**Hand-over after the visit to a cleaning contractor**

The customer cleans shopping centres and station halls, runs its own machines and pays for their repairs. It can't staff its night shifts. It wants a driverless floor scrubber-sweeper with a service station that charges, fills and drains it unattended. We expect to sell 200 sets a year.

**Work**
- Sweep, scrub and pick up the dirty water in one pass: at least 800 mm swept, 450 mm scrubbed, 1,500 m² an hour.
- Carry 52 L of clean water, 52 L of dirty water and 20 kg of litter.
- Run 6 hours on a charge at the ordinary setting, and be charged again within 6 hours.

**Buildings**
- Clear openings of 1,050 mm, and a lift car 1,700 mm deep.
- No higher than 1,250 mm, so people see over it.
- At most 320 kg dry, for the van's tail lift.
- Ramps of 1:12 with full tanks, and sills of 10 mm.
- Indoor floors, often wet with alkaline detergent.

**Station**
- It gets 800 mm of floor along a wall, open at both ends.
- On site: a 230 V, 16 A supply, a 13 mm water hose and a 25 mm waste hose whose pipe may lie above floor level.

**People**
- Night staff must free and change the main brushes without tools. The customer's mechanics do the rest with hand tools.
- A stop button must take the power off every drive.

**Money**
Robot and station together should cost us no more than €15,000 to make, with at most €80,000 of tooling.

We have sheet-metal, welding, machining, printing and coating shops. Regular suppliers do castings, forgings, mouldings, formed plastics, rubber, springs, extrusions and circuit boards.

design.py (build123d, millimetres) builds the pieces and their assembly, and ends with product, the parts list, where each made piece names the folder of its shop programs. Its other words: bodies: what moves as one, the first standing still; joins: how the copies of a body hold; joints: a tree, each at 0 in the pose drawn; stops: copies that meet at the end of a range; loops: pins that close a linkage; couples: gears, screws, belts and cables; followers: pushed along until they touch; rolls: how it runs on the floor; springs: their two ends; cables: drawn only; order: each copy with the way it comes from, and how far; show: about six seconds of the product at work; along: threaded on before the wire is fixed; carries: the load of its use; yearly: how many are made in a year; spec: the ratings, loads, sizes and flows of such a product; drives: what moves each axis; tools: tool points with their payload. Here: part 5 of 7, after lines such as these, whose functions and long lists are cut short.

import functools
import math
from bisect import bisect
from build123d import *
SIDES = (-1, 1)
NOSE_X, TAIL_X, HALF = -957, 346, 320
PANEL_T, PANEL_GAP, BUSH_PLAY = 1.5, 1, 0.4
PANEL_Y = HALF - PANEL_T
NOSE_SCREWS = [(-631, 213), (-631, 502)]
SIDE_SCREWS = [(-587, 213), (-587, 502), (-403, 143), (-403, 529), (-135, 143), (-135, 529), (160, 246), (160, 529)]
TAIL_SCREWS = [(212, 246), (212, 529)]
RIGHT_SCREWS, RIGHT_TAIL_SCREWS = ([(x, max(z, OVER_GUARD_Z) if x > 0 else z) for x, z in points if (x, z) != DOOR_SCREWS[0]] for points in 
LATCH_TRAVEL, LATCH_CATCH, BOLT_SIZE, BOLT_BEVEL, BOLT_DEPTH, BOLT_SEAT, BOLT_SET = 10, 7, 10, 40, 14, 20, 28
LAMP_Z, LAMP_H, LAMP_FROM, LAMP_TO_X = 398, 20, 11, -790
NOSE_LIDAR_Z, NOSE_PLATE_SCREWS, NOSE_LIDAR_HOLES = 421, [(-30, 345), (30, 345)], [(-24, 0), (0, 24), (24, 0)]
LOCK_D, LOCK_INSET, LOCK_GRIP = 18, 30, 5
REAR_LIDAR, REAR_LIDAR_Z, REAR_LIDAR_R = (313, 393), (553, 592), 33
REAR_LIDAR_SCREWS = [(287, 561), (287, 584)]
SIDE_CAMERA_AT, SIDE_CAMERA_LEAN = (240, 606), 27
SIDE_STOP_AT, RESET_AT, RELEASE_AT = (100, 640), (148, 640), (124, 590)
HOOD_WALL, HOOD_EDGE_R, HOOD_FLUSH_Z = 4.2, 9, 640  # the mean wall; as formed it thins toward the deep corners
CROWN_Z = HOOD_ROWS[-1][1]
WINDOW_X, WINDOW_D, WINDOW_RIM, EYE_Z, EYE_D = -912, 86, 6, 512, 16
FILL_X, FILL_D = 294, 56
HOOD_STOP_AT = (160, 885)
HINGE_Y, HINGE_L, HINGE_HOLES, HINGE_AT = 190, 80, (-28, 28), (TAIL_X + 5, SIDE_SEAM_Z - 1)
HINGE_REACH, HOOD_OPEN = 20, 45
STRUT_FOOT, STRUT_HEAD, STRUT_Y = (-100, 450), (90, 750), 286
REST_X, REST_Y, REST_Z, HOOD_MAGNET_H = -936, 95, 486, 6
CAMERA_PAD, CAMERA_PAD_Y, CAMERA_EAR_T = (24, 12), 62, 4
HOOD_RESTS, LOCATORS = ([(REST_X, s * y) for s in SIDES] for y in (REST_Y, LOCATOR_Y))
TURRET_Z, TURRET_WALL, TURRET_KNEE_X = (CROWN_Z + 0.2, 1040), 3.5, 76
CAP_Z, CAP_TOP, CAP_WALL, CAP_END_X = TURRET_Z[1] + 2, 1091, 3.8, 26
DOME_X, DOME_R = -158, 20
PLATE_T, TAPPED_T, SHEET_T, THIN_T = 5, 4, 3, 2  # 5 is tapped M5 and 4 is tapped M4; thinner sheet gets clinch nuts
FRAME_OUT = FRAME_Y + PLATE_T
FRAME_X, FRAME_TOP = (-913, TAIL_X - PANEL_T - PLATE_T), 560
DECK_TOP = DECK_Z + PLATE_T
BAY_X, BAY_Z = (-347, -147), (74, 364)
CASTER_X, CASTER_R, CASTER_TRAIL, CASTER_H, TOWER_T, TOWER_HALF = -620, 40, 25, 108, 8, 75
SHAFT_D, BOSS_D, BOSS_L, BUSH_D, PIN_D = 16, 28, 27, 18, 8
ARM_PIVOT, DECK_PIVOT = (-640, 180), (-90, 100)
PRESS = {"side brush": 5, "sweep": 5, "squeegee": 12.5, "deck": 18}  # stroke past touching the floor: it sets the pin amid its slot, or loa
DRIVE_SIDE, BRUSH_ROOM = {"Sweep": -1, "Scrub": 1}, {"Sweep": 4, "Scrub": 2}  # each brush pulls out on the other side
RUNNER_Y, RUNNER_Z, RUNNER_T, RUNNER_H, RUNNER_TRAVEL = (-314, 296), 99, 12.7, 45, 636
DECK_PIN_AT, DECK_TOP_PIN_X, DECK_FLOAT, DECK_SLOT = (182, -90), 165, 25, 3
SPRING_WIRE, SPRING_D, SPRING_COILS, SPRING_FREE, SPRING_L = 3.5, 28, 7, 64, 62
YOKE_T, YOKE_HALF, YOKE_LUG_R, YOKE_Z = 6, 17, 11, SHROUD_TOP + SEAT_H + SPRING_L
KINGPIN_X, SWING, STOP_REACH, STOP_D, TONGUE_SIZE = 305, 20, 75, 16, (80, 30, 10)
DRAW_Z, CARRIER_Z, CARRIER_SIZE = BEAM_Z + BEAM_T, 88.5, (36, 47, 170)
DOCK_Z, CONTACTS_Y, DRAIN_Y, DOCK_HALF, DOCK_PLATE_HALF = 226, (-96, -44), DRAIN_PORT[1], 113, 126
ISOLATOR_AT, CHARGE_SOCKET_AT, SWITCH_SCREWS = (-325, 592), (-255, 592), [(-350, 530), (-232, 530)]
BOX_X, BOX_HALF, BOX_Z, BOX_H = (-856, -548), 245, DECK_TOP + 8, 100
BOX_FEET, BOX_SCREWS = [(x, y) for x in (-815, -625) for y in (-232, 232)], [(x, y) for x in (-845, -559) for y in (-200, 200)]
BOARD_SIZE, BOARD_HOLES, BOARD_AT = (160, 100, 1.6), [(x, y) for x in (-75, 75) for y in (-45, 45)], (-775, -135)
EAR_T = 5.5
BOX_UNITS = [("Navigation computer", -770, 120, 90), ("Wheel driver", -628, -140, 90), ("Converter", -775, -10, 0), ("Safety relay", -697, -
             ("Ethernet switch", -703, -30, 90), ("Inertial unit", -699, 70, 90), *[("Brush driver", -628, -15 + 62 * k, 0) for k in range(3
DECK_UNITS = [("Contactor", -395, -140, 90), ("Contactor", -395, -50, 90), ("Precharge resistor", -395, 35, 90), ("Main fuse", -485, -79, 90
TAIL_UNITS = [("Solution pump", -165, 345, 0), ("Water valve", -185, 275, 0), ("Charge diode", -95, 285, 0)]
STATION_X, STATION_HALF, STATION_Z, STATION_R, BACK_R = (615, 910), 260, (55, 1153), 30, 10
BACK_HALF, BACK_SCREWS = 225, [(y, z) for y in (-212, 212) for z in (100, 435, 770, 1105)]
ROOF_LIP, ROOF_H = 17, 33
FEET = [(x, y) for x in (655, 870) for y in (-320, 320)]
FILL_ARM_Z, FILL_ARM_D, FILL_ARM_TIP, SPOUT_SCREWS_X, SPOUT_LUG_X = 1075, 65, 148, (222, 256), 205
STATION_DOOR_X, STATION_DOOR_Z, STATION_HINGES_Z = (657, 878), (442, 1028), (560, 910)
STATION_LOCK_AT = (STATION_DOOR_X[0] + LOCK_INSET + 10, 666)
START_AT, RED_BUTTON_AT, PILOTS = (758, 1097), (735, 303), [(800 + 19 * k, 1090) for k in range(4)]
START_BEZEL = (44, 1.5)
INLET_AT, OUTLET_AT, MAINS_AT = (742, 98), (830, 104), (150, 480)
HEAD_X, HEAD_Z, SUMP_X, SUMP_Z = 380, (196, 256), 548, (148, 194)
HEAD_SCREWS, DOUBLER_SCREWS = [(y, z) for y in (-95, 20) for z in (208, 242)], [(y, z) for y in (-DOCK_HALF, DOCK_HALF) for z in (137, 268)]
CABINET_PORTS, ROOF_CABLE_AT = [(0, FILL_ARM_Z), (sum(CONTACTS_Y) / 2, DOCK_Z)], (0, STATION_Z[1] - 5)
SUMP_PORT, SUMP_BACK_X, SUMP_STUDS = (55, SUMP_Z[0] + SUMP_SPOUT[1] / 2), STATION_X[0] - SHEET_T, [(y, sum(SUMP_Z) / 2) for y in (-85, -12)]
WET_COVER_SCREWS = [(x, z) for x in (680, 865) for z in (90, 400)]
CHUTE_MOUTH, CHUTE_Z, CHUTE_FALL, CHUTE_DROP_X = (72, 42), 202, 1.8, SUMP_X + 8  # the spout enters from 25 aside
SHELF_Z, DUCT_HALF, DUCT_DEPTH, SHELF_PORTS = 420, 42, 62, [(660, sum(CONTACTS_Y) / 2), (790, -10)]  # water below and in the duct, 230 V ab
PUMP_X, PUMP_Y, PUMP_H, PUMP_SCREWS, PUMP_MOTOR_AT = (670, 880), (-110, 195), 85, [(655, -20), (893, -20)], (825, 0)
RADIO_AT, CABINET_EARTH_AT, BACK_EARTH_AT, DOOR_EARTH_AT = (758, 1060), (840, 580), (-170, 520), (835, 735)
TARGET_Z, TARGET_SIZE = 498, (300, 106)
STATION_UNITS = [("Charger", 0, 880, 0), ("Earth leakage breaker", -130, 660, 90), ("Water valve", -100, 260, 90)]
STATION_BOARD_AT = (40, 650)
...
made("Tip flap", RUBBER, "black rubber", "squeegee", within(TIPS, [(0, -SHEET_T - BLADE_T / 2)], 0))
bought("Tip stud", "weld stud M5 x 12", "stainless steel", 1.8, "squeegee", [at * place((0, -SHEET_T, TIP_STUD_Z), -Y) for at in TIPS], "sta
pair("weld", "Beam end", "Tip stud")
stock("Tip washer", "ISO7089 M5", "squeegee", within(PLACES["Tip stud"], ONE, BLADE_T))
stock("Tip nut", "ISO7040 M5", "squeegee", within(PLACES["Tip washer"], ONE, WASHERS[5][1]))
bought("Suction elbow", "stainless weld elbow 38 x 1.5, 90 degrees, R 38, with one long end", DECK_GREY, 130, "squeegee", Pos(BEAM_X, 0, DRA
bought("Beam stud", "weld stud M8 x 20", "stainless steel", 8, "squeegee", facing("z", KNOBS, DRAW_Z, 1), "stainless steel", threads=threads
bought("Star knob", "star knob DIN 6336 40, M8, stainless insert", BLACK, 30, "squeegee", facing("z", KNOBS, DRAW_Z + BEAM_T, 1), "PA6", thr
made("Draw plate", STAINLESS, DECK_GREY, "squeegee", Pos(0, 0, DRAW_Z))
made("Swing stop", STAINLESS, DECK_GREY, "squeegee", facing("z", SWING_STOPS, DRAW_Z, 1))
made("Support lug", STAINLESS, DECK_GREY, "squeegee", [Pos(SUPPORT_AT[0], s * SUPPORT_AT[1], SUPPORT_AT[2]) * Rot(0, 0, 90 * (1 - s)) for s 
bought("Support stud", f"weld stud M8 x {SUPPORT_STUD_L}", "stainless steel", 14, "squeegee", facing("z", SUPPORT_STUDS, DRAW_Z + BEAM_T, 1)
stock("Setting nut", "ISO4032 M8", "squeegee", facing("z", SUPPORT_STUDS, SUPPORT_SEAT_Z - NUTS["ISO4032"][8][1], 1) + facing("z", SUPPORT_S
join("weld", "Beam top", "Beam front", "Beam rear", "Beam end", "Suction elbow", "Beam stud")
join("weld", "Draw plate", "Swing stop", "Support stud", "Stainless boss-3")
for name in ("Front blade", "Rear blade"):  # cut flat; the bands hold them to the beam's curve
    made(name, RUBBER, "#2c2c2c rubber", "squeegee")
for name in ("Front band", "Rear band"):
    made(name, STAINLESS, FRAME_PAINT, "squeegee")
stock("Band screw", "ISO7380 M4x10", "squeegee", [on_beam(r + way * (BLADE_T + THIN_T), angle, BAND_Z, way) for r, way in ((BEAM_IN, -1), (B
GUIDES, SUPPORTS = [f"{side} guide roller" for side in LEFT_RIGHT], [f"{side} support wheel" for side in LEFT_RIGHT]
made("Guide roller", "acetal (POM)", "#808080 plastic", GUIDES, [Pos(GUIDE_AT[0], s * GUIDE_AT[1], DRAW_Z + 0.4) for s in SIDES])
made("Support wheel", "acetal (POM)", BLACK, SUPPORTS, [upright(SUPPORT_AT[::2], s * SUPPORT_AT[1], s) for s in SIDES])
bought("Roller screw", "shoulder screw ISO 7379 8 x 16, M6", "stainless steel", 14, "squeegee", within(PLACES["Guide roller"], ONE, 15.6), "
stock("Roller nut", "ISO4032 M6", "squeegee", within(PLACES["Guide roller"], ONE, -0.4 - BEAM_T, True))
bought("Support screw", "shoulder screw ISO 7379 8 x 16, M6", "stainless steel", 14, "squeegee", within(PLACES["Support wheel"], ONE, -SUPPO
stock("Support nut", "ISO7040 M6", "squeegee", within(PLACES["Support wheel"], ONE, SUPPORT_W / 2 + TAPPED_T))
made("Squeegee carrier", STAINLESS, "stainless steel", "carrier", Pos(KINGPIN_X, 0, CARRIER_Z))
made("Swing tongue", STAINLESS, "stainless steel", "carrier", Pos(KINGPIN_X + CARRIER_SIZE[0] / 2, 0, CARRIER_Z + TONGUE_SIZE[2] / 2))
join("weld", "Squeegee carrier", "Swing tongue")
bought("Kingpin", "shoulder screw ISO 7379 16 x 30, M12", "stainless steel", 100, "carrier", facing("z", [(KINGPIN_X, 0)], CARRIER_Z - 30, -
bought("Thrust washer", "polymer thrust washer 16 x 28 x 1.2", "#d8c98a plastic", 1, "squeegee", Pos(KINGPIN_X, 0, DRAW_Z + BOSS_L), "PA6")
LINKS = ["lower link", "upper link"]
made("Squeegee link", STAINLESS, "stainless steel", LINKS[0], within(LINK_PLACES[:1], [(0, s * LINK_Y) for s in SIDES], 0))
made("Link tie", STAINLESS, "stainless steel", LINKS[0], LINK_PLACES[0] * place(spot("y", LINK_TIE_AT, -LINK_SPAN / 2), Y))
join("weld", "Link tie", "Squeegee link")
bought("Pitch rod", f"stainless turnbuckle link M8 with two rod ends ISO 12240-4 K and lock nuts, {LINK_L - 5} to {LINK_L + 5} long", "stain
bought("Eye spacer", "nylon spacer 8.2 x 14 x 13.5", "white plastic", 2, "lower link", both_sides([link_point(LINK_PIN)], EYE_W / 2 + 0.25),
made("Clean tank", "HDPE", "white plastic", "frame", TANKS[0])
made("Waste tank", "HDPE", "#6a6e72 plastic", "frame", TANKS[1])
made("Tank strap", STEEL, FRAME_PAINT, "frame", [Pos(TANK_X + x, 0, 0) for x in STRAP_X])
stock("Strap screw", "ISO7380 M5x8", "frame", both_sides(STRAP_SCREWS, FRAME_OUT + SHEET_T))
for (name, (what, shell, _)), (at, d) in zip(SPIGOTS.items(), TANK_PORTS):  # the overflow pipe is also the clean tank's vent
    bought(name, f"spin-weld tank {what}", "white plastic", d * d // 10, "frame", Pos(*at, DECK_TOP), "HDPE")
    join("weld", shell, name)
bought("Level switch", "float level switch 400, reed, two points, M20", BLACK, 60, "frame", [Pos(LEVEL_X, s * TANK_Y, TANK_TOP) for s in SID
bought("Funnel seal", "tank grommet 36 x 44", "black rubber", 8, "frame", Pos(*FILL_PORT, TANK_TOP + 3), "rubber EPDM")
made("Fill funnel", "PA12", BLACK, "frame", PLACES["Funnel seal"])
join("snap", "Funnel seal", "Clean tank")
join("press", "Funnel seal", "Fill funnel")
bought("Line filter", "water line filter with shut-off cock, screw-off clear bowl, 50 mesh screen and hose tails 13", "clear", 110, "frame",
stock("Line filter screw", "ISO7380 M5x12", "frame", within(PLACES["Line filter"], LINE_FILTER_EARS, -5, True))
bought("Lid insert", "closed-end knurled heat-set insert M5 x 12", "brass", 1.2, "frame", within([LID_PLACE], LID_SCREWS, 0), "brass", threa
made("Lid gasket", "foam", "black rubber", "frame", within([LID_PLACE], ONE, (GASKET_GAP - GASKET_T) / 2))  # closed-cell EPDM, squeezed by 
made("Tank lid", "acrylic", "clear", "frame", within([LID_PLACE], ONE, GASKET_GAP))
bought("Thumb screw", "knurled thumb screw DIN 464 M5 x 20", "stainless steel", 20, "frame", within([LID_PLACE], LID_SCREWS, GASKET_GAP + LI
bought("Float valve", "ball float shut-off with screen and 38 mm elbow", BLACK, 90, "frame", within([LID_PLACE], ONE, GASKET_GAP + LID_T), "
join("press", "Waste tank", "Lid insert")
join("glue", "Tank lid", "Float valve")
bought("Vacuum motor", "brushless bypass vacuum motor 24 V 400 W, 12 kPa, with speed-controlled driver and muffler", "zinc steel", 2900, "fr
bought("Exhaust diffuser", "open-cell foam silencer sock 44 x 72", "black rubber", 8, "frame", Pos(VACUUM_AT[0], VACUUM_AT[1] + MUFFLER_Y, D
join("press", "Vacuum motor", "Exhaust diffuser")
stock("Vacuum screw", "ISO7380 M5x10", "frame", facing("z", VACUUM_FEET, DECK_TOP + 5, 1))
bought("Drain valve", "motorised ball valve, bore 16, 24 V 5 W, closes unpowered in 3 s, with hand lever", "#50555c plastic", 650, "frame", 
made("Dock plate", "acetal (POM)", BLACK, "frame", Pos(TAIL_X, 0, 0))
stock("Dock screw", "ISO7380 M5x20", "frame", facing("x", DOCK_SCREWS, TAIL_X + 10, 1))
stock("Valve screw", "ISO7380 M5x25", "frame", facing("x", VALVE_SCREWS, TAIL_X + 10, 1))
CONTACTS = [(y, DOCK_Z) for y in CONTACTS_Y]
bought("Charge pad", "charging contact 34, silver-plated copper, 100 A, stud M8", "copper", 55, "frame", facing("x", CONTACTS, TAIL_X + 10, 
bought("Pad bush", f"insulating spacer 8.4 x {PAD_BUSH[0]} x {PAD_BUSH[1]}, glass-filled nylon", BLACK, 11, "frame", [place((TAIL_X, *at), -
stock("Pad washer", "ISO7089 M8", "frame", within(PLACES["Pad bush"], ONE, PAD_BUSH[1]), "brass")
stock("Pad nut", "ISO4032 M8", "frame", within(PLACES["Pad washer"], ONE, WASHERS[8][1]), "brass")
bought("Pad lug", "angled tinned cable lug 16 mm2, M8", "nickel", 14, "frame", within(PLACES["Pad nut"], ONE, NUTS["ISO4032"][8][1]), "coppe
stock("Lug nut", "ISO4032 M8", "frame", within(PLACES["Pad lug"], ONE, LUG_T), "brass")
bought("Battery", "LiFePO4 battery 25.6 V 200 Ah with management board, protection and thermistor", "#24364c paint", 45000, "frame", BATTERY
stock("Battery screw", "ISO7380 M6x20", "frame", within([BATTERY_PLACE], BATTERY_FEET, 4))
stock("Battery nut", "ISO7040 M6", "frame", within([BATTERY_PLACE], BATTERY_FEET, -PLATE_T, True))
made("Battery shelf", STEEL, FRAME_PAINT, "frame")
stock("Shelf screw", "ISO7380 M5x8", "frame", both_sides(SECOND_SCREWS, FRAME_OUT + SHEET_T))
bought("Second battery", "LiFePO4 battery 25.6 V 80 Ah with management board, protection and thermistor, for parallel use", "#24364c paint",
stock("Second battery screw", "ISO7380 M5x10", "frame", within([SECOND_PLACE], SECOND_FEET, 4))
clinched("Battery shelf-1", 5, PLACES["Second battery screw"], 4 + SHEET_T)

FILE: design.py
made("Electronics tray", STEEL, "zinc steel", "frame", Pos(0, 0, BOX_Z))
made("Electronics cover", SHEET_STEEL, "zinc steel", "frame", Pos(0, 0, BOX_Z))
bought("Tray trim", "rubber edge trim for 2 mm sheet, cut to length", "black rubber", 22, "frame", [Pos(x, 0, BOX_Z) * Rot(0, 0, s * 90) for x, s in zip(BOX_X, SIDES)], "rubber")
join("snap", "Electronics tray", "Tray trim")
bought("Tray spacer", "spacer 5.3 x 12 x 8", "aluminium", 3, "frame", facing("z", BOX_FEET, DECK_TOP, 1), "aluminium")
stock("Tray screw", "ISO7380 M5x16", "frame", facing("z", BOX_FEET, BOX_Z + THIN_T, 1))
stock("Cover screw", "ISO7380 M4x8", "frame", facing("z", BOX_SCREWS, BOX_Z + BOX_H + PANEL_T, 1))
RATINGS = {"Navigation computer": ("fanless navigation computer 12 V 35 W with 4G and Wi-Fi", 1300), "Wheel driver": ("two-channel servo driver 24 V, 2 x 30 A, CAN, with brake outputs and a brake release input", 550),
           "Brush driver": ("brushless motor driver 24 V 25 A, CAN", 220), "Scrub driver": ("brushless motor driver 24 V 30 A, 60 A peak, CAN", 340),
           "Converter": ("DC-DC converter 24 V to 12 V, 10 A", 260),
           "Safety relay": ("safety relay 24 V: four two-channel inputs, contactor monitoring, reset input and two outputs with set delays", 260),
           "Ethernet switch": ("Ethernet switch, 5 ports, 12 V", 160), "Inertial unit": ("inertial measurement unit 12 V, CAN", 30), "Contactor": ("contactor 24 V 150 A with coil diode and mirror contact", 430),
           "Precharge resistor": ("aluminium-clad resistor 10 ohm 50 W", 35),
           "Main fuse": ("fuse block 230 x 110: bolt-down main fuse 125 A, ahead of it a fuse of 80 A for the second battery, nine branch fuses on three rails and a negative bar, with covered M6 and M8 studs", 1100),
           "Solution pump": ("diaphragm pump 24 V 20 W, 2 L/min", 600), "Water valve": ("solenoid valve 24 V 6 W, G1/2", 220), "Charge diode": ("ideal diode module 100 A", 120),
           "Charger": ("battery charger 230 V to 29.2 V 50 A, fused, CAN, with an enable input and an auxiliary output of 24 V 5 A", 4200), "Earth leakage breaker": ("earth leakage breaker 230 V 16 A 30 mA with earth terminal", 200)}
MOUNTS = {"box": (BOX_UNITS, "z", BOX_Z + THIN_T, 1), "deck": (DECK_UNITS, "z", DECK_TOP, 1), "tail": (TAIL_UNITS, "x", FRAME_X[1], -1), "station": (STATION_UNITS, "x", STATION_X[1], -1)}

for name, (what, grams) in RATINGS.items():
    found = [(at, "station" if mount == "station" else "frame") for mount, (units, *plane) in MOUNTS.items() for at in unit_places(units, name, *plane)]
    bought(name, what, "aluminium" if grams > 500 else BLACK, grams, [body for _, body in found], [at for at, _ in found])
for mount, (units, axis, w, way) in MOUNTS.items():
    stock(f"{mount.capitalize()} unit screw", "ISO7380 M4x10", "station" if mount == "station" else "frame", facing(axis, unit_holes(units), w + EAR_T * way, way))
STUDS = facing("z", BOARD_STUDS, BOX_Z, 1) + facing("x", STATION_STUDS, STATION_X[1] + THIN_T, -1)
clinched("Electronics tray-1", 4, PLACES["Box unit screw"], EAR_T + THIN_T)
clinched("Electronics tray-1", 4, PLACES["Cover screw"], PANEL_T + THIN_T)
clinched("Cabinet back-1", 4, PLACES["Station unit screw"], EAR_T + THIN_T)
stock("Board standoff", "STANDOFF M3x10", each(["frame", "station"], 4), STUDS)
JOINS += [[stud, plate, "press"] for stud, plate in zip(names("Board standoff"), each(["Electronics tray-1", "Cabinet back-1"], 4))]
made("Control board", "FR4", "green", ["frame", "station"], [Pos(*BOARD_AT, BOX_Z + 10) * Rot(0, 0, 90), place(spot("x", STATION_BOARD_AT, STATION_X[1] + THIN_T - 10), -X, Y)])
stock("Board screw", "ISO7380 M3x6", each(["frame", "station"], 4), within(STUDS, ONE, 10 + BOARD_SIZE[2]))
made("Switch plate", STEEL, FRAME_PAINT, "frame", Pos(0, -FRAME_OUT, 0))
stock("Switch plate screw", "ISO7380 M5x8", "frame", facing("y", SWITCH_SCREWS, -FRAME_OUT - SHEET_T, -1))
bought("Isolator", "battery isolator switch 200 A", "#c0281e plastic", 180, "frame", upright(ISOLATOR_AT, -FRAME_OUT - SHEET_T, -1), "PA6")
bought("Charge socket", "panel charging socket 50 A", BLACK, 70, "frame", upright(CHARGE_SOCKET_AT, -FRAME_OUT - SHEET_T, -1), "PA6")
for name in ("Isolator", "Charge socket"):
    panel_mounted(name, 36, ["frame"], [SHEET_T], 12)

# Panels, lamps and sensors
made("Nose panel", SHEET_STEEL, DARK, "frame")
made("Left panel", SHEET_STEEL, DARK, "frame", Pos(0, -HALF, 0))
made("Right panel", SHEET_STEEL, DARK, "frame", Pos(0, PANEL_Y, 0))
made("Tail panel", SHEET_STEEL, DARK, "frame")
made("Brush door", SHEET_STEEL, DARK, "frame", Pos(0, PANEL_Y, 0))
for name, places in (("Nose screw", both_sides(NOSE_SCREWS, HALF) + facing("x", NOSE_PLATE_SCREWS, NOSE_X, -1)), ("Side screw", facing("y", SIDE_SCREWS, -HALF, -1) + facing("y", RIGHT_SCREWS, HALF, 1)), ("Tail screw", facing("y", TAIL_SCREWS, -HALF, -1) + facing("y", RIGHT_TAIL_SCREWS, HALF, 1))):
    stock(name, "ISO7380 M5x10", "frame", places, "blackened steel")
clinched("Nose bracket-1", 5, PLACES["Nose screw"][-2:], PANEL_T + SHEET_T)
bought("Light bar", "self-adhesive flexible LED light bar, green, 24 V 3 W", "#38f050 plastic", 25, "frame", [Pos(0, 0, LAMP_Z) * Rot(turn, 0, 0) for turn in (180, 0)], "PVC")
join("glue", "Nose panel", "Light bar")
NOSE_LIDAR_PLACE = place((FRAME_X[0] - SHEET_T, 0, NOSE_LIDAR_Z), -X, -Y)
bought("Nose lidar", "dome lidar 12 V 6.5 W, Ethernet", "#8a8a92 paint", 265, "frame", NOSE_LIDAR_PLACE, "aluminium", threads=threads(4, NOSE_LIDAR_HOLES, 0, 8))
stock("Nose lidar screw", "ISO7380 M4x10", "frame", within([NOSE_LIDAR_PLACE], NOSE_LIDAR_HOLES, -SHEET_T, True))
bought("Panel grommet", "cable grommet 12 x 8", "black rubber", 1, "frame", both_sides([REAR_LIDAR_CABLE], HALF, -1), "rubber")
join("snap", "Tail panel", "Panel grommet")
made("Left lidar bracket", "PA12", DARK, "frame")
made("Right lidar bracket", "PA12", DARK, "frame")
stock("Lidar bracket screw", "TAPPING 4.2x13", "frame", both_sides(REAR_LIDAR_SCREWS, PANEL_Y, -1))
REAR_LIDARS, LIDAR_HOLES = [place((REAR_LIDAR[0], s * REAR_LIDAR[1], REAR_LIDAR_Z[1] - 7), -Z, X) for s in SIDES], [(s * 16, 0) for s in SIDES]
bought("Rear lidar", "dome lidar 12 V 5 W, Ethernet", "#2a2a2e plastic", 220, "frame", REAR_LIDARS, "aluminium", threads=threads(4, LIDAR_HOLES, 0, 8))
stock("Rear lidar screw", "ISO7380 M4x10", "frame", within(REAR_LIDARS, LIDAR_HOLES, -4, True), "blackened steel")
SIDE_CAMERAS = [place(spot("y", SIDE_CAMERA_AT, s * HALF), Y * s, (-sin(SIDE_CAMERA_LEAN), 0, cos(SIDE_CAMERA_LEAN))) for s in SIDES]
bought("Side camera", "depth camera bar 136 x 29, USB", "#55555a paint", 120, "frame", SIDE_CAMERAS, "aluminium", threads=threads(4, [(s * 45, 0) for s in SIDES], 0, 9))
stock("Camera screw", "ISO7380 M4x8", "frame", both_sides(CAMERA_SCREWS, PANEL_Y, -1))
bought("Emergency stop button", "mushroom emergency stop button 40, two channels", "#c0281e plastic", 60, ["frame", "hood"], [upright(SIDE_STOP_AT, HALF, 1), on_hood_tail(*HOOD_STOP_AT)], "PA6")
panel_mounted("Emergency stop button", 22, ["frame", "hood"], [PANEL_T, HOOD_WALL], 10)
bought("Reset button", "push button 22, 24 V, blue", "#2050b0 plastic", 30, "frame", upright(RESET_AT, HALF, 1), "PA6")
bought("Release switch", "key switch 22, 24 V 5 A, one make and two break contacts, key held in when on", BLACK, 55, "frame", upright(RELEASE_AT, HALF, 1), "PA6")
for name in ("Reset button", "Release switch"):
    panel_mounted(name, 22, ["frame"], [PANEL_T], 10)

# Hatch and cabinet door: weld-on friction hinges and a quarter-turn lock each
DOOR_HINGES = {"Hatch": [place(spot("y", HATCH_HINGE_AT, -HALF - 3), -Y, Z)], "Door": [place((STATION_HINGE_X, -STATION_HALF - 3, z), -Y, -X) for z in STATION_HINGES_Z]}
LOCKS = {"Hatch": place(spot("y", HATCH_LOCK_AT, -HALF), -Y, Z), "Door": place(spot("y", STATION_LOCK_AT, -STATION_HALF), -Y, -X)}
LOCK_REACH = {"Hatch": LOCK_INSET, "Door": STATION_LOCK_AT[0] - STATION_DOOR_X[0]}
made("Hatch", SHEET_STEEL, DARK, "hatch", Pos(0, -HALF, 0))
made("Cabinet door", SHEET_STEEL, WHITE, "door", Pos(0, -STATION_HALF, 0))
for kind, fixed, wall, leaf, skin, paint in (("Hatch", "frame", "Left panel-1", "Hatch-1", PANEL_T, FRAME_PAINT), ("Door", "station", "Cabinet-1", "Cabinet door-1", THIN_T, WHITE)):
    moving, hinge, lock = kind.lower(), f"weld-on friction hinge 94 for {skin:g} mm sheet", f"quarter-turn {kind.lower()} lock with detent" + " and key" * (kind == "Door")
    bought(f"{kind} hinge base", hinge, paint, 35, fixed, DOOR_HINGES[kind], "steel")
    bought(f"{kind} hinge leaf", hinge, paint, 28, moving, DOOR_HINGES[kind], "steel")
    bought(f"{kind} lock body", lock, BLACK, 8, moving, LOCKS[kind], "zinc", threads=threads(LOCK_D, ONE, -skin - LOCK_GRIP, 0, True))
    bought(f"{kind} lock handle", lock, BLACK, 30, f"{moving} lock", LOCKS[kind], "zinc", threads=threads(4, ONE, -skin - LOCK_GRIP - 2.1, 2))
    bought(f"{kind} lock cam", f"lock cam {LOCK_REACH[kind] + 10}", "zinc steel", 14, f"{moving} lock", within([LOCKS[kind]], ONE, -skin - LOCK_GRIP - 0.2), "steel")
    join("weld", wall, f"{kind} hinge base")
    join("weld", leaf, f"{kind} hinge leaf")
    panel_mounted(f"{kind} lock body", LOCK_D, [moving], [skin])
stock("Cam screw", "ISO7380 M4x8", ["hatch lock", "door lock"], within(PLACES["Hatch lock cam"] + PLACES["Door lock cam"], ONE, -THIN_T, True))
made("Door stop", STEEL, DARK, ["frame", "station"], [LOCKS[kind] * Pos(LOCK_REACH[kind] + 2, 0, -skin - LOCK_GRIP) for kind, skin in (("Hatch", PANEL_T), ("Door", THIN_T))])
JOINS += [[a, b, "weld"] for a, b in zip(names("Door stop"), ("Left panel-1", "Cabinet-1"))]

# Hood and turret
made("Hood", "ABS", LIGHT, "hood")
made("Turret", "ABS", LIGHT, "hood")
made("Turret gasket", "rubber EPDM", "#505050 rubber", "hood", Pos(0, 0, TURRET_Z[1]))
made("Turret cap", "ABS", LIGHT, "hood")
bought("Fill cap", f"silicone slit-membrane grommet for a hole of {FILL_D}", "#c4c3bf rubber", 12, "hood", Pos(FILL_X, 0, CROWN_Z), "silicone")
join("snap", "Hood", "Fill cap")
bought("Antenna dome", "4G and Wi-Fi dome antenna 40", BLACK, 40, "hood", Pos(DOME_X, 0, CAP_TOP), "ABS")
bought("Touch screen", "touch screen 7 inch, 12 V 6 W", "#8c8c8c plastic", 480, "hood", SCREEN_PLACE, "ABS")
bought("Depth camera", f"3D camera, round {WINDOW_D}, USB", "#808080 plastic", 160, "hood", WINDOW_PLACE, "aluminium")
bought("Front camera", "camera 18, USB", BLACK, 25, "hood", EYE_PLACE, "ABS")
made("Strut pad", ALUMINIUM, "aluminium", "hood", [upright(STRUT_HEAD, s * (STRUT_Y + 10), -s) for s in SIDES])
made("Camera pad", ALUMINIUM, "aluminium", "hood", within([WINDOW_PLACE], CAMERA_PADS, CAMERA_PAD_TOP))
stock("Depth camera screw", "ISO7380 M4x12", "hood", within([WINDOW_PLACE], CAMERA_PADS, CAMERA_EAR_TOP - CAMERA_EAR_T, True))
for name, d, wall in (("Front camera", EYE_D, HOOD_WALL), ("Antenna dome", 16, CAP_WALL), ("Touch screen", 22, TURRET_WALL)):
    panel_mounted(name, d, ["hood"], [wall], 12)
made("Hood rest", STEEL, "zinc steel", "hood", [Pos(*at, REST_Z) for at in LOCATORS])
bought("Hood locator", "tapered locating pin 10, stud M4", "stainless steel", 9, "frame", [Pos(*at, REST_Z - HOOD_MAGNET_H) for at in LOCATORS], "stainless steel", threads=threads(4, ONE, -6.5, 0, True))
bought("Hood magnet", "rubber-coated pot magnet 22 x 6, 15 N, stud M4", BLACK, 11, "frame", [Pos(*at, REST_Z - HOOD_MAGNET_H) for at in HOOD_RESTS], "steel", threads=threads(4, ONE, -6.5, 0, True))
clinched("Nose bracket-1", 4, PLACES["Hood magnet"] + PLACES["Hood locator"], SHEET_T)
join("glue", "Hood", "Turret", "Camera pad", "Strut pad", "Hood rest")
join("glue", "Turret gasket", "Turret", "Turret cap")
HOOD_HINGES = [place(spot("y", HINGE_AT, s * HINGE_Y), X, Y) for s in SIDES]
bought("Hood hinge base", "butt hinge 80 x 64, stainless", "stainless steel", 65, "frame", HOOD_HINGES, "stainless steel")
bought("Hood hinge leaf", "butt hinge 80 x 64, stainless", "stainless steel", 55, "hood", HOOD_HINGES, "stainless steel")
made("Hinge backing", STEEL, "zinc steel", "hood", within([on_hood_tail(s * HINGE_Y, HINGE_AT[1] + HINGE_REACH) for s in SIDES], ONE, -HOOD_WALL))
stock("Hinge leaf screw", "ISO7380 M5x12", "hood", within(HOOD_HINGE_SCREWS, ONE, 3))
stock("Hinge base screw", "ISO7380 M5x10", "frame", facing("x", TAIL_HINGE_SCREWS, TAIL_X + 3, 1))
STRUT_WAY, GAS_STRUT = spot("y", STRUT_HEAD, 0) - spot("y", STRUT_FOOT, 0), "friction gas strut 100 N, 560 long, stroke 220"
bought("Strut tube", GAS_STRUT, FRAME_PAINT, 170, [f"{side} strut" for side in LEFT_RIGHT], [place(spot("y", STRUT_HEAD, s * STRUT_Y), -STRUT_WAY, STRUT_WAY.cross(Y)) for s in SIDES], "steel")
bought("Strut rod", GAS_STRUT, "chrome", 120, [f"{side} strut rod" for side in LEFT_RIGHT], [place(spot("y", STRUT_FOOT, s * STRUT_Y), STRUT_WAY, STRUT_WAY.cross(Y)) for s in SIDES], "steel")
bought("Strut screw", "shoulder screw ISO 7379 8 x 20, M6", "stainless steel", 12, each(["hood", "frame"], 2), both_sides([STRUT_HEAD], STRUT_Y - 10, -1) + both_sides([STRUT_FOOT], STRUT_Y + 10),
       "stainless steel", threads=threads(6, ONE, -31, -20, True))

# Station
CABINET_FRONT, CABINET_SIDE, CABINET_BACK = STATION_X[0], -STATION_HALF, STATION_X[1] + THIN_T
made("Cabinet", SHEET_STEEL, WHITE, "station")
made("Station base", STEEL, WHITE, "station", Pos(0, 0, STATION_Z[0]))
made("Roof plate", SHEET_STEEL, WHITE, "station", [Pos(0, 0, STATION_Z[1] + z) for z in (0, ROOF_H - THIN_T)])
made("Roof band", SHEET_STEEL, WHITE, "station", Pos(0, 0, STATION_Z[1]))
made("Fill arm", STEEL, WHITE, "station", Pos(0, 0, FILL_ARM_Z))
made("Arm doubler", STEEL, WHITE, "station", Pos(CABINET_FRONT + THIN_T, 0, 0))
made("Sump wall", STAINLESS, WHITE, "station")
made("Sump floor", STAINLESS, WHITE, "station", Pos(0, 0, SUMP_Z[0]))
made("Sump back", STAINLESS, WHITE, "station", Pos(SUMP_BACK_X, 0, 0))
made("Sump spigot", STAINLESS, WHITE, "station", Pos(SUMP_BACK_X, 0, 0))
made("Cabinet shelf", SHEET_STEEL, WHITE, "station", Pos(0, 0, SHELF_Z))
made("Hose duct", SHEET_STEEL, WHITE, "station")
join("weld", "Cabinet", "Station base", "Roof plate-1", "Fill arm", "Arm doubler", "Cabinet shelf", "Hose duct")
bought("Shelf grommet", "cable grommet 32 x 26 for thin sheet", "black rubber", 4, "station", facing("z", SHELF_PORTS, SHELF_Z, 1), "rubber")
join("snap", "Cabinet shelf", "Shelf grommet")
LIFTING_UNIT = "drain lifting unit 24 V 60 W, 30 L/min, with a 5 L tank, lift-out strainer, float switch, high-level contact and check valve"
bought("Drain pump", LIFTING_UNIT, "#6a6e72 plastic", 2800, "station", HERE, "PP")
bought("Strainer basket", LIFTING_UNIT, BLACK, 70, "station", Pos(0, SUMP_PORT[0], STATION_Z[0] + PUMP_H), "PP")
stock("Pump screw", "ISO7380 M5x10", "station", facing("z", PUMP_SCREWS, STATION_Z[0] + EAR_T, 1))
join("weld", "Sump back", "Sump wall", "Sump floor", "Sump spigot")
join("weld", "Roof band", "Roof plate")
join("weld", "Sump wall", "Sump floor")
made("Arm cap", ALUMINIUM, WHITE, "station", facing("x", [(0, FILL_ARM_Z)], FILL_ARM_TIP, -1))
join("glue", "Fill arm", "Arm cap")
made("Fill spout", "PA12", BLACK, "station", Pos(0, 0, FILL_ARM_Z))
stock("Spout screw", "TAPPING 4.2x9.5", "station", facing("z", [(x, 0) for x in SPOUT_SCREWS_X], FILL_ARM_Z - FILL_ARM_D / 2 - 6, -1), "blackened steel")
bought("Roof light", "LED light bar, amber, 24 V 4 W", "#f0c050 plastic", 60, "station", Pos(CABINET_FRONT - 7, 0, STATION_Z[1]), "PC")
join("glue", "Roof plate-1", "Roof light")
made("Docking target", "acrylic", "#b4b4b4 plastic", "station", Pos(CABINET_FRONT, 0, TARGET_Z))
join("glue", "Cabinet", "Docking target")  # on foam tape, which isn't drawn
made("Head cover", STAINLESS, DARK, "station")
made("Head back", STAINLESS, DARK, "station", Pos(CABINET_FRONT - PLATE_T, 0, 0))
made("Head face", STAINLESS, DARK, "station", Pos(HEAD_X, 0, 0))
made("Drain chute", STAINLESS, DARK, "station", Pos(HEAD_X + PLATE_T, DRAIN_Y, CHUTE_Z) * Rot(0, CHUTE_FALL, 0))
bought("Dock contact", "sprung charging contact 100 A in an insulating bush M20", "copper", 120, "station", facing("x", CONTACTS, HEAD_X, -1), "copper")
join("weld", "Head cover", "Head back", "Head face")
join("weld", "Drain chute", "Head face", "Head back")
panel_mounted("Dock contact", 20, ["station"] * 2, [PLATE_T] * 2, 12)
bought("Cabinet grommet", "cable grommet 32 x 26 for thin sheet", "black rubber", 4, "station", facing("x", CABINET_PORTS, CABINET_FRONT, 1), "rubber")
join("snap", "Cabinet", "Cabinet grommet")
made("Dock doubler", STEEL, "zinc steel", "station", Pos(CABINET_FRONT + THIN_T, 0, 0))
stock("Doubler screw", "ISO7380 M5x8", "station", facing("x", DOUBLER_SCREWS, CABINET_FRONT, -1))
stock("Head screw", "ISO7380 M5x12", "station", facing("x", HEAD_SCREWS, CABINET_FRONT + THIN_T + PLATE_T, 1))
bought("Sump stud", "weld stud M5 x 16", "stainless steel", 2.4, "station", facing("x", SUMP_STUDS, CABINET_FRONT, 1), "stainless steel", threads=threads(5, ONE, 1, 16, True))
stock("Sump nut", "ISO7040 M5", "station", within(PLACES["Sump stud"], ONE, THIN_T + PLATE_T))
join("weld", "Sump back", "Sump stud")
made("Cabinet back", SHEET_STEEL, WHITE, "station", Pos(STATION_X[1], 0, 0))
stock("Back screw", "ISO7380 M4x8", "station", facing("x", BACK_SCREWS, CABINET_BACK, 1))
clinched("Cabinet-1", 4, PLACES["Back screw"], 2 * THIN_T)
made("Wet bay cover", SHEET_STEEL, WHITE, "station", Pos(0, STATION_HALF, 0))
bought("Cover thumb screw", "knurled thumb screw DIN 464 M5 x 10", "stainless steel", 18, "station", facing("y", WET_COVER_SCREWS, STATION_HALF + THIN_T, 1), "stainless steel", threads=threads(5, ONE, -10, 0, True))
clinched("Cabinet-1", 5, PLACES["Cover thumb screw"], 2 * THIN_T)
bought("Button bezel", f"bezel ring 22 x {START_BEZEL[0]} for a push button", WHITE, 5, "station", facing("y", [START_AT], CABINET_SIDE, -1), "aluminium")
bought("Start button", "push button 22, 24 V", BLACK, 30, "station", within(PLACES["Button bezel"], ONE, START_BEZEL[1]), "PA6")
bought("Station stop button", "stop button 22, red, latching, two contacts", "#b01828 plastic", 35, "station", facing("y", [RED_BUTTON_AT], CABINET_SIDE, -1), "PA6")
bought("Pilot lamp", "pilot lamp 8, 24 V", "white plastic", 4, "station", facing("y", PILOTS, CABINET_SIDE, -1), "PC")
bought("Inlet fitting", "bulkhead fitting M22 with hose coupling, hose tail 13 and a flow regulator of 10 L/min", BLACK, 40, "station", facing("y", [INLET_AT], CABINET_SIDE, -1), "PP")
bought("Outlet fitting", "bulkhead fitting M36 with hose coupling and hose tail 25", BLACK, 80, "station", facing("y", [OUTLET_AT], CABINET_SIDE, -1), "PP")
bought("Station radio", "Wi-Fi to CAN bridge 24 V 2 W in a dome with bush M22", "white plastic", 45, "station", facing("y", [RADIO_AT], STATION_HALF, 1), "PC")
bought("Cable gland", "cable gland M20", BLACK, 12, "station", facing("x", [MAINS_AT], CABINET_BACK, 1), "PA6")
for name, d in (("Start button", 22), ("Station stop button", 22), ("Pilot lamp", 8), ("Inlet fitting", 22), ("Outlet fitting", 36), ("Station radio", 22), ("Cable gland", 20)):
    panel_mounted(name, d, ["station"] * 4, [THIN_T + START_BEZEL[1] * (name == "Start button")] * 4, 10)
for d, nuts in PANEL_NUTS.items():
    bought(f"Panel nut M{d}", f"flat lock nut M{d} x {1.25 if d < 10 else 1.5}", "nickel", d // 3, [body for _, body, _ in nuts], [at for *_, at in nuts], "brass", threads=threads(d, ONE, 0, 4))
bought("Levelling foot", "levelling foot 85, M10 x 80", "#a8a8ac paint", 260, "station", facing("z", FEET, 0, 1), "steel", threads=threads(10, ONE, 42, 122, True))
bought("Foot pad", "levelling foot 85, M10 x 80", "#e09a40 rubber", 35, "station", facing("z", FEET, 0, 1), "rubber")
stock("Foot nut", "ISO4032 M10", "station", facing("z", FEET, STATION_Z[0], 1))
EARTHED, EARTH_BODIES = ["Cabinet-1", "Cabinet back-1", "Cabinet door-1"], ["station", "station", "door"]
EARTH_PLACES = facing("y", [CABINET_EARTH_AT], STATION_HALF - THIN_T, -1) + facing("x", [BACK_EARTH_AT], STATION_X[1], -1) + facing("y", [DOOR_EARTH_AT], THIN_T - STATION_HALF, 1)
bought("Earth stud", "earthing weld stud M6 x 14 with flange", "copper", 5, EARTH_BODIES, EARTH_PLACES, "steel", threads=threads(6, ONE, 2, 14, True))
stock("Earth nut", "ISO4032 M6", EARTH_BODIES, within(EARTH_PLACES, ONE, 2), "brass")
JOINS += [[stud, sheet, "weld"] for stud, sheet in zip(names("Earth stud"), EARTHED)]
for d, nuts in CLINCH_NUTS.items():
    stock(f"Clinch nut M{d}", f"CLINCH M{d}", ["station" if sheet in BODIES["station"] else "frame" for sheet, _ in nuts], [at for _, at in nuts], "zinc steel")
    JOINS += [[nut, sheet, "press"] for nut, (sheet, _) in zip(names(f"Clinch nut M{d}"), nuts)]


def copies(name, part=None):
    part = part or standard(PIECES[name]["bought"])
    return [at * part for at in PLACES[name]]


# ================================================================ joints and drives

JOINTS, LOOPS, DRIVES = [], [], []


def joint(name, on, moves, at, axis, kind="hinge", **words):
    JOINTS.append({"name": name, "type": kind, "on": on, "moves": moves, "at": at, "axis": axis, **words})


def z_of(at):
    return (at * Pos(0, 0, 1)).position - at.position


def drive(name, by, rated, peak, speed, brake=False):
    DRIVES.append({"joint": name, "by": by, "rated": rated, "peak": peak, "speed": speed, "brake": brake})


joint("side brush arm", "frame", "side brush arm", spot("y", ARM_PIVOT, 0), Y)
joint("sweep arm", "frame", "sweep arm", spot("y", ARM_PIVOT, 0), -Y)
joint("deck arm", "frame", "deck", spot("y", DECK_PIVOT, 0), -Y)
joint("deck float", "deck", "deck yoke", (*DECK_PIN_AT, YOKE_Z), -Z, "slide", range=[0, DECK_FLOAT])
for link, pin in zip(LINKS, LINK_PINS):
    joint(link, "frame", link, spot("y", pin, 0), -Y)
joint("carrier", "lower link", "carrier", spot("y", LINK_PINS[2], 0), Y)
LOOPS.append({"between": ["upper link", "carrier"], "at": spot("y", LINK_PINS[3], 0), "axis": Y})
joint("squeegee swing", "carrier", "squeegee", (KINGPIN_X, 0, DRAW_Z + BOSS_L / 2), Z, range=[-SWING, SWING])
STROKES = {name: round(math.dist(top, low) - math.dist(top, lifted), 1) for name, (top, low, _, lifted, _) in LIFTS.items()}
for (name, (top, low, y, *_)), case, rod in zip(LIFTS.items(), names("Actuator case", "Deck actuator case"), names("Actuator rod", "Deck actuator rod")):
    joint(f"{name} actuator", "frame", f"{name} actuator", spot("y", top, y), Y)
    joint(f"{name} lift", f"{name} actuator", f"{name} rod", spot("y", low, y), z_of(ROD_PLACES[name]), "slide", range=[-PRESS[name], STROKES[name]])
    LOOPS.append({"between": [f"{name} rod", LIFTED[name]], "at": spot("y", low, y), "axis": Y})
    drive(f"{name} lift", [case, rod], 1000, 1500, 10, True)
for k, side in enumerate(LEFT_RIGHT):
    joint(WHEELS[k], "frame", WHEELS[k], WHEEL_PLACES[k].position, -Y)
    drive(WHEELS[k], [f"Hub motor stator-{k + 1}", f"Hub motor rotor-{k + 1}"], 40, 60, 480, True)
    joint(BRUSHES[k], "side brush arm", BRUSHES[k], PLACES["Gearmotor shaft"][k].position, z_of(BRUSH_AXES[k]) * SIDES[k])
    drive(BRUSHES[k], [f"Gearmotor case-{k + 1}", f"Gearmotor shaft-{k + 1}"], 5, 10, 600)
    joint(GUIDES[k], "squeegee", GUIDES[k], PLACES["Guide roller"][k].position, Z)
    joint(SUPPORTS[k], "squeegee", SUPPORTS[k], PLACES["Support wheel"][k].position, Y)
joint("caster swivel", "frame", "caster fork", (CASTER_X, 0, CASTER_H - 14), Z)
joint("caster wheel", "caster fork", "caster wheel", PLACES["Caster wheel"][0].position, -Y)
COUPLES = []
for k, (kind, rated, speed) in enumerate((("Sweep", 2.4, 4200), ("Scrub", 6.8, 4000))):  # 450 N on the scrub roller at a friction of 0.25 take 6.2 N m
    joint(SPINDLES[k], CARRIERS[k], SPINDLES[k], SPINDLE_PLACES[k].position, Y)
    joint(ROTORS[k], CARRIERS[k], ROTORS[k], MOTORS[k].position, Y)
    COUPLES.append({"follows": ROTORS[k], "drive": SPINDLES[k], "between": BELT_PULLEYS[kind], "belt": f"{kind} belt-1"})
    drive(SPINDLES[k], [f"{kind} motor case-1", f"{kind} motor rotor-1"], rated, 2 * rated, speed)
joint("hopper latch", "hopper", "hopper latch", PLACES["Latch bolt"][0].position, -X, "slide", range=[0, LATCH_TRAVEL], holds_by=["Latch body-1", "Latch slide-1"])
DRAWN = {"hopper latch": LATCH_TRAVEL}  # one pull draws the runners' members out, one after the other
for name, base, k, member in (("front runner", "frame", 1, "outer"), ("rear runner", "frame", 2, "outer"), ("hopper", "front runner", 1, "inner")):
    joint(name, base, name, RUNNER_PLACES[k - 1].position, -Y, "slide", range=[0, RUNNER_TRAVEL / 2], after=dict(DRAWN), holds_by=[f"Runner {member}-{k}", f"Runner middle-{k}"])
    DRAWN[name] = RUNNER_TRAVEL / 2
FOLLOWERS = [{"joint": "deck float", "between": ["Yoke bush-1", "Guide screw-1"], "toward": -1}]
joint("undock", "frame", "station", (HEAD_X, 0, DOCK_Z), X, "slide", range=[0, 900], loose=True)
joint("hood", "frame", "hood", spot("y", HINGE_AT, 0), Y, range=[0, HOOD_OPEN], after={"undock": 900}, holds_by=["Strut tube-1", "Strut rod-1"])
for side, s in zip(LEFT_RIGHT, SIDES):
    joint(f"{side} strut", "hood", f"{side} strut", spot("y", STRUT_HEAD, s * STRUT_Y), Y)
    joint(f"{side} strut rod", f"{side} strut", f"{side} strut rod", spot("y", STRUT_FOOT, s * STRUT_Y), -STRUT_WAY.normalized(), "slide", range=[0, STRUT_STROKE])
    LOOPS.append({"between": [f"{side} strut rod", "frame"], "at": spot("y", STRUT_FOOT, s * STRUT_Y), "axis": Y})
for kind, fixed, axis in (("Hatch", "frame", X), ("Door", "station", Z)):
    name = kind.lower()
    joint(name, fixed, name, DOOR_HINGES[kind][0].position, axis, range=[0, 90], after={f"{name} lock": 90}, holds_by=[f"{kind} hinge base-1", f"{kind} hinge leaf-1"])
    joint(f"{name} lock", name, f"{name} lock", LOCKS[kind].position, Y, range=[0, 90], holds_by=[f"{kind} lock body-1", f"{kind} lock handle-1"])
STOPS = [{"joint": "squeegee swing", "at": s * SWING, "between": [f"Swing stop-{k}", "Swing tongue-1"]} for k, s in enumerate(SIDES, 1)]
STOPS += [{"joint": "hood", "at": 0, "between": ["Hood rest-1", "Hood magnet-1"]}, {"joint": "hood", "at": HOOD_OPEN, "between": ["Strut tube-1", "Strut rod-1"]},
          {"joint": "hatch", "at": 0, "between": ["Hatch-1", "Door stop-1"]}, {"joint": "door", "at": 0, "between": ["Cabinet door-1", "Door stop-2"]},
          {"joint": "deck float", "at": 0, "between": ["Yoke bush-1", "Guide screw-1"]}, {"joint": "deck float", "at": DECK_FLOAT, "between": ["Yoke lug-1", "Scrub shroud-1"]}]
DECK_SPRINGS = [{"copy": copy, "from": ["deck", at.position], "to": ["deck yoke", at.position + Z * SPRING_L]} for copy, at in zip(names("Deck spring"), PLACES["Deck spring"])]


# ================================================================ order of assembly

def place_of(copy):
    name, _, k = copy.rpartition("-")
    return PLACES[name][int(k) - 1]


def put(given, way=None, travel=60):
    """Steps for these copies; way is a direction, or a function of a copy's place. Copies that come the same way share a step."""
    steps = {}
    for copy in names(*given.split(", ")):
        towards = way(place_of(copy)) if callable(way) else way
        steps.setdefault(towards and tuple(round(c, 4) + 0.0 for c in towards), []).append(copy)
    return [{"put": some, **({"from": towards, "travel": travel} if towards else {})} for towards, some in steps.items()]


def together(first, second, way, travel=60):
    """The parts of bought units, one unit a step."""
    return [step for unit_ in zip(names(first), *map(names, second.split(", "))) for step in put(", ".join(unit_), way, travel)]


def screwed(given, travel=30):
    return [step for name in given.split(", ") for step in put(name, z_of, travel)]


def clipped(*numbers, name="Pin clip"):
    return put(", ".join(f"{name}-{k}" for k in numbers), lambda at: at.position - (at * Pos(1, 0, 0)).position, 20)


def led_in(given, *path):
    return [{"put": [copy], "path": list(path)} for copy in names(*given.split(", "))]


def pinned(*numbers, then=()):
    pins = [(k, f"Clevis pin-{k}", 38) if k <= len(SHORT_PINS) else (k, f"Link pin-{k - len(SHORT_PINS)}", 66) for k in numbers]
    return [step for k, pin, length in pins for step in led_in(pin, z_of(place_of(pin)) * length, *then) + clipped(k)]

def mounted(given, travel=60, then=()):
    """A part through its panel, then its nut from behind."""
    nuts = {copy: f"Panel nut M{d}-{k}" for d, found in PANEL_NUTS.items() for k, (copy, *_) in enumerate(found, 1)}
    return [step for copy in names(*given.split(", ")) for step in screwed(copy, travel) + led_in(nuts[copy], z_of(place_of(nuts[copy])) * travel, *then)]


def nuts_in(sheet):
    return put(", ".join(f"Clinch nut M{d}-{k}" for d, nuts in CLINCH_NUTS.items() for k, (owner, _) in enumerate(nuts, 1) if owner == sheet), z_of, 12)


def some(name, first, last):
    return ", ".join(f"{name}-{k}" for k in range(first, last + 1))


def group(name, *steps):
    return [{"group": name, "steps": sum(steps, [])}]


def fitted(name, way, travel, *steps):
    return group(name, *steps) + [{"put": [f"@{name}"], "from": way, "travel": travel}]


def outward(at):
    return Y * math.copysign(1, at.position.Y)


def against(at):
    return -z_of(at)


def bearing_steps(n, stub, s):
    """A housing with its bearing and stub, screwed to its plate from the side s."""
    return fitted(f"housing {n}", Y * s, 90, put(f"Bearing housing-{n}"), put(f"Bearing outer ring-{n}, Bearing inner ring-{n}", -Y * s, 20), put(stub, -Y * s)) + screwed(some("Housing screw", 3 * n - 2, 3 * n))


def drive_steps(k, kind, stub):
    s = DRIVE_SIDE[kind]
    steps = bearing_steps(2 * k - 1, stub, s) + put(f"Pulley key-{k}", -X * s, 12)
    return steps + fitted(f"{kind.lower()} belt drive", Y * s, 40, put(", ".join(BELT_PULLEYS[kind][::-1])), [{"put": [f"{kind} belt-1"], "in_place": "wound"}]) + screwed(f"Pulley set screw-{k}, Pulley set screw-{k + 2}", 12)


def brush_steps(k, kind, *on_plate):
    """As the operator does it on the finished robot: brush, idler plate, two thumb screws."""
    s = -DRIVE_SIDE[kind]
    idler = fitted(f"{kind.lower()} idler", Y * s, 250, put(f"{kind} idler plate"), bearing_steps(2 * k, f"Idler stub-{k}", s), *on_plate)
    return put(f"{kind} brush", Y * s, 650) + idler + screwed(some("Brush thumb screw", 2 * k - 1, 2 * k))


def lock_steps(kind, k, *then):
    return put(f"{kind} lock body, {kind} lock handle", -Y, 30) + led_in(f"Panel nut M{LOCK_D}-{k}, {kind} lock cam, Cam screw-{k}", Y * 100, *then)


# The robot is built on a stand. Cables and hoses are laid before the panels go on, and aren't listed
ORDER = sum([
    put("Main deck"), put("Cross tube, Hopper collar", -Z), put("Battery tray", -Z), put("Tray wall", X), put("Tower wall", -Z), put("Caster seat", -Z), put("Deck lug", -Z), put("Link lug", X),
    put("Left side plate, Right side plate", outward), put("Latch keeper", -Y), put("Tail plate", X), fitted("nose bracket", -X, 60, put("Nose bracket"), nuts_in("Nose bracket-1")), put("Hopper rail", -Y, 700), screwed("Panel post, Strut post"),
    put("Grommet", Z), put("Window trim", outward), put("Hopper sensor", -Y), screwed("Sensor nut", 60), put("Rim seal", -Z, 30), screwed("Hood magnet, Hood locator"), put("Actuator bracket", -Z), screwed(some("Bracket screw", 1, 8)),
    together("Actuator case", "Actuator rod", -Z, 420), pinned(2), pinned(1, then=[-Z * 400]), pinned(3, then=[-Y * 15, -Z * 400]),
    put("Caster plate, Caster fork, Caster wheel", -Z), screwed("Caster screw", 14),
    fitted("sweep arm", -Z, 400, put("Sweep tube"), put("Left sweep arm, Right sweep arm", outward), screwed("Pivot boss-1, Pivot boss-2"), put("Actuator shelf", Y), screwed("Flanged bush-1, Flanged bush-2"),
           put("Slotted bracket-2", Z), screwed(some("Bracket screw", 11, 12)), screwed("Idler pin-1, Idler pin-2"), put("Sweep motor case, Sweep motor rotor", Y), screwed(some("Motor screw", 1, 4))),
    fitted("side brush arm", -Z, 400, put("Brush channel"), put("Brush arm", X), screwed("Pivot boss-3, Pivot boss-4, Flanged bush-3, Flanged bush-4"), screwed("Slotted bracket-1"), screwed(some("Bracket screw", 9, 10)),
           together("Gearmotor case", "Gearmotor shaft", z_of), screwed("Gearmotor screw"), put("Brush hub", against), screwed("Hub set screw", 15)),
    put("Arm shaft", Y, 560), screwed("Shaft shim-1, Shaft shim-2"), clipped(1, 2, name="Shaft clip"), pinned(5, then=[Z * 40, -X * 200]), pinned(6),
    fitted("tunnel", -Z, 420, put("Tunnel wall"), put("Tunnel cheek, Open cheek", outward), put("Tunnel sill", X), put("Front flap, Rear flap", -X, 30), put("Flap strip", -X, 30), screwed("Flap screw"),
           put("Side skirt-1", -Y), screwed("Skirt washer-1, Skirt washer-2, Skirt screw-1, Skirt screw-2")),
    screwed("Tunnel screw"), led_in("Mouth seal", X * 60, -Z * 400),
    fitted("hopper drawer", -Y, 660, put("Hopper pan"), together("Runner outer", "Runner middle, Runner inner", lambda at: X * (at.position.X - sum(BAY_X) / 2) / abs(at.position.X - sum(BAY_X) / 2)), screwed("Pan screw"),
           fitted("hopper", Z, 60, put("Hopper tray"), put("Hopper front", -X), put("Hopper back", X), put("Hopper door", -Y), put("Latch body, Latch slide", -Y))),
    screwed("Runner screw", 20), put("Latch bolt", X, 115), screwed("Latch set screw", 15), drive_steps(1, "Sweep", "Drive stub"), screwed("Long pillar"), put("Sweep guard", -Y), screwed("Guard screw-1, Guard screw-2"),
    put("Solution pump, Water valve-1, Charge diode", -X, 15), led_in("Tail unit screw", -X * 70, -Z * 400),
    screwed("Tall pillar-3, Tall pillar-4"), put("Line filter", -Z, 200), screwed("Line filter screw", 100),
    put("Drain valve", -X, 64), put("Pitch rod", -Z, 300), pinned(8),
    fitted("lower link", -Z, 300, put("Link tie"), put("Squeegee link", outward)), put("Eye spacer", -Z, 30), pinned(7, 11), fitted("carrier", -Z, 260, put("Squeegee carrier"), put("Swing tongue", X)), pinned(9), pinned(10, then=[-Y * 15, -Z * 300]),
    fitted("scrub deck", -Z, 420, put("Scrub shroud"), put("Drip trough", Y, 520), put("Feed stub, Spring seat", Z), put("Left deck end, Right deck end", outward), put("Deck arm", -X), screwed("Stainless boss-1, Stainless boss-2, Flanged bush-5, Flanged bush-6"),
           put("Deck apron", -Z), put("Apron strip", -X, 20), screwed("Apron screw, Idler pin-3, Idler pin-4"),
           put("Scrub motor case, Scrub motor rotor", -Y), screwed(some("Motor screw", 5, 8)), drive_steps(2, "Scrub", "Scrub stub"), screwed("Tall pillar-1, Tall pillar-2"), put("Belt guard", Y), screwed("Guard screw-3, Guard screw-4"), put("Deck spring", Z),
           fitted("deck yoke", Z, 90, put("Deck yoke"), put("Yoke lug", -Z), put("Yoke bush", Z), together("Deck actuator case", "Deck actuator rod", Z), put("Yoke spacer", -Z), screwed("Yoke pin", 60), clipped(12)),
           screwed("Guide screw", 90)),
    put("Shaft shim-5, Shaft shim-6", -Z, 40), put("Deck shaft", Y, 400), screwed("Shaft shim-3, Shaft shim-4"), clipped(3, 4, name="Shaft clip"), pinned(4, then=[X * 90, -Z * 60]),
    fitted("draw plate", -Z, 80, put("Draw plate"), put("Swing stop, Support stud, Stainless boss-3", Z), screwed("Flanged bush-7"), put("Thrust washer", Z),
           screwed("Setting nut-1, Setting nut-2"), put("Support lug", Z), screwed("Setting nut-3, Setting nut-4"), put("Support wheel", -Z), screwed("Support screw, Support nut")),
    screwed("Kingpin", 60), put("Axle clamp-1, Axle clamp-2", -Z),
    together("Hub motor stator", "Hub motor rotor", outward, 120), put("Tyre", outward, 80), put("Hub cover", outward), screwed("Hub cover screw"),
    put("Axle clamp-3, Axle clamp-4", -Z), screwed("Axle bolt", 90), screwed("Axle nut", 280),
    together("Brush disc", "Bristle cone", against, 150), screwed("Brush screw"),
    put("Battery", Z, 280), screwed("Battery screw, Battery nut"), put("Nose lidar", -X), screwed("Nose lidar screw"), put("Contactor, Precharge resistor, Main fuse", Z), screwed("Deck unit screw"),
    put("Dust filter", Z), fitted("filter hood", Z, 80, put("Filter hood"), nuts_in("Filter hood-1"), put("Filter end-1", -X), put("Filter end-2", X), put("Dust fan", Z), screwed("Fan screw")), screwed("Filter screw"),
    put("Vacuum motor", Z), screwed("Vacuum screw"), put("Exhaust diffuser", -Z, 40), put("Tray spacer", Z),
    fitted("electronics", Z, 160, put("Electronics tray"), nuts_in("Electronics tray-1"), put("Tray trim-1", -X), put("Tray trim-2", X), put(some("Board standoff", 1, 4), -Z), put("Control board-1", Z, 40), screwed(some("Board screw", 1, 4)),
           put(", ".join(dict.fromkeys(name for name, *_ in BOX_UNITS)), Z, 30), screwed("Box unit screw", 110)),
    screwed("Tray screw"), put("Electronics cover", Z, 120), screwed("Cover screw"),
    fitted("battery shelf", Z, 120, put("Battery shelf"), nuts_in("Battery shelf-1")), screwed("Shelf screw"), put("Second battery", Z, 200), screwed("Second battery screw"),
    fitted("waste tank", Z, 320, put("Waste tank"), put("Drain spigot, Standpipe", -Z, 460), put("Level switch-2", Z, 410), put("Lid insert", Z), put("Lid gasket", Z), put("Tank lid", Z), screwed("Thumb screw"), put("Float valve", Z, 110)),
    fitted("clean tank", Z, 320, put("Clean tank"), put("Outlet spigot, Overflow pipe", -Z, 460), put("Level switch-1", Z, 410), put("Funnel seal", Z), put("Fill funnel", Z)),
    put("Tank strap", Z, 340), screwed("Strap screw"),
    fitted("switch plate", -Y, 60, put("Switch plate"), mounted("Isolator, Charge socket")), screwed("Switch plate screw"),
    fitted("tail panel", X, 200, put("Tail panel"), screwed("Panel grommet"), put("Left lidar bracket", -Y), put("Right lidar bracket", Y), screwed("Lidar bracket screw"), put("Rear lidar", -Z), screwed("Rear lidar screw, Side camera, Camera screw")),
    screwed("Tail screw"), fitted("dock plate", X, 70, put("Dock plate"), screwed("Charge pad", 60), screwed("Pad bush, Pad washer, Pad nut", 50)), screwed("Dock screw, Valve screw"),
    led_in("Pad lug, Lug nut", -X * 25, -Z * 85, X * 200),
    fitted("nose panel", -X, 380, put("Nose panel"), put("Light bar", lambda at: Y * z_of(at).Z - X)), screwed("Nose screw"),
    fitted("hood", Z, 500, put("Hood"), put("Fill cap", Z), put("Camera pad", against), put("Depth camera", against), screwed("Depth camera screw"), put("Strut pad", z_of), put("Hood rest", X), mounted("Front camera, Emergency stop button-2", then=[-Z * 500]),
           fitted("turret", Z, 60, put("Turret"), mounted("Touch screen"), put("Turret gasket", Z), fitted("turret cap", Z, 60, put("Turret cap"), mounted("Antenna dome"))),
           put("Hinge backing", -X, 30), together("Hood hinge base", "Hood hinge leaf", X), screwed("Hinge leaf screw"),
           together("Strut tube", "Strut rod", lambda at: -outward(at)),
           *(led_in(screw, z_of(place_of(screw)) * 50, -Z * 500) for screw in ("Strut screw-1", "Strut screw-2"))),
    screwed("Hinge base screw, Strut screw-3, Strut screw-4"),
    fitted("left panel", -Y, 60, put("Left panel"), put("Door stop-1", Y), put("Hatch hinge base, Hatch hinge leaf", Y), put("Hatch", -Y), lock_steps("Hatch", 1)),
    fitted("right panel", Y, 60, put("Right panel"), mounted("Emergency stop button-1, Reset button, Release switch")), screwed("Side screw"),
    brush_steps(1, "Sweep", put("Side skirt-2", Y), screwed("Skirt washer-3, Skirt washer-4, Skirt screw-3, Skirt screw-4")), put("Brush door", Y), screwed("Brush thumb screw-5, Brush thumb screw-6"),
    brush_steps(2, "Scrub", screwed("Short pillar"), put("Deck guard", -Y), put("Deck skirt", -Y), screwed("Guard washer, Guard screw-5, Guard screw-6")),

    fitted("squeegee", X, 300, put("Beam top"), put("Beam front, Beam rear", -Z), put("Beam end", -Z), put("Suction elbow, Beam stud", Z),
           *(led_in(f"Tip stud-{k}, Tip flap-{k}, Tip washer-{k}, Tip nut-{k}", z_of(at) * 12.5, -Z * 60) for k, at in enumerate(PLACES["Tip stud"], 1)), put("Front blade, Rear blade", -Z), put("Front band, Rear band", -Z), screwed("Band screw", 14),
           put("Guide roller", Z), screwed("Roller screw, Roller nut")), screwed("Star knob"),
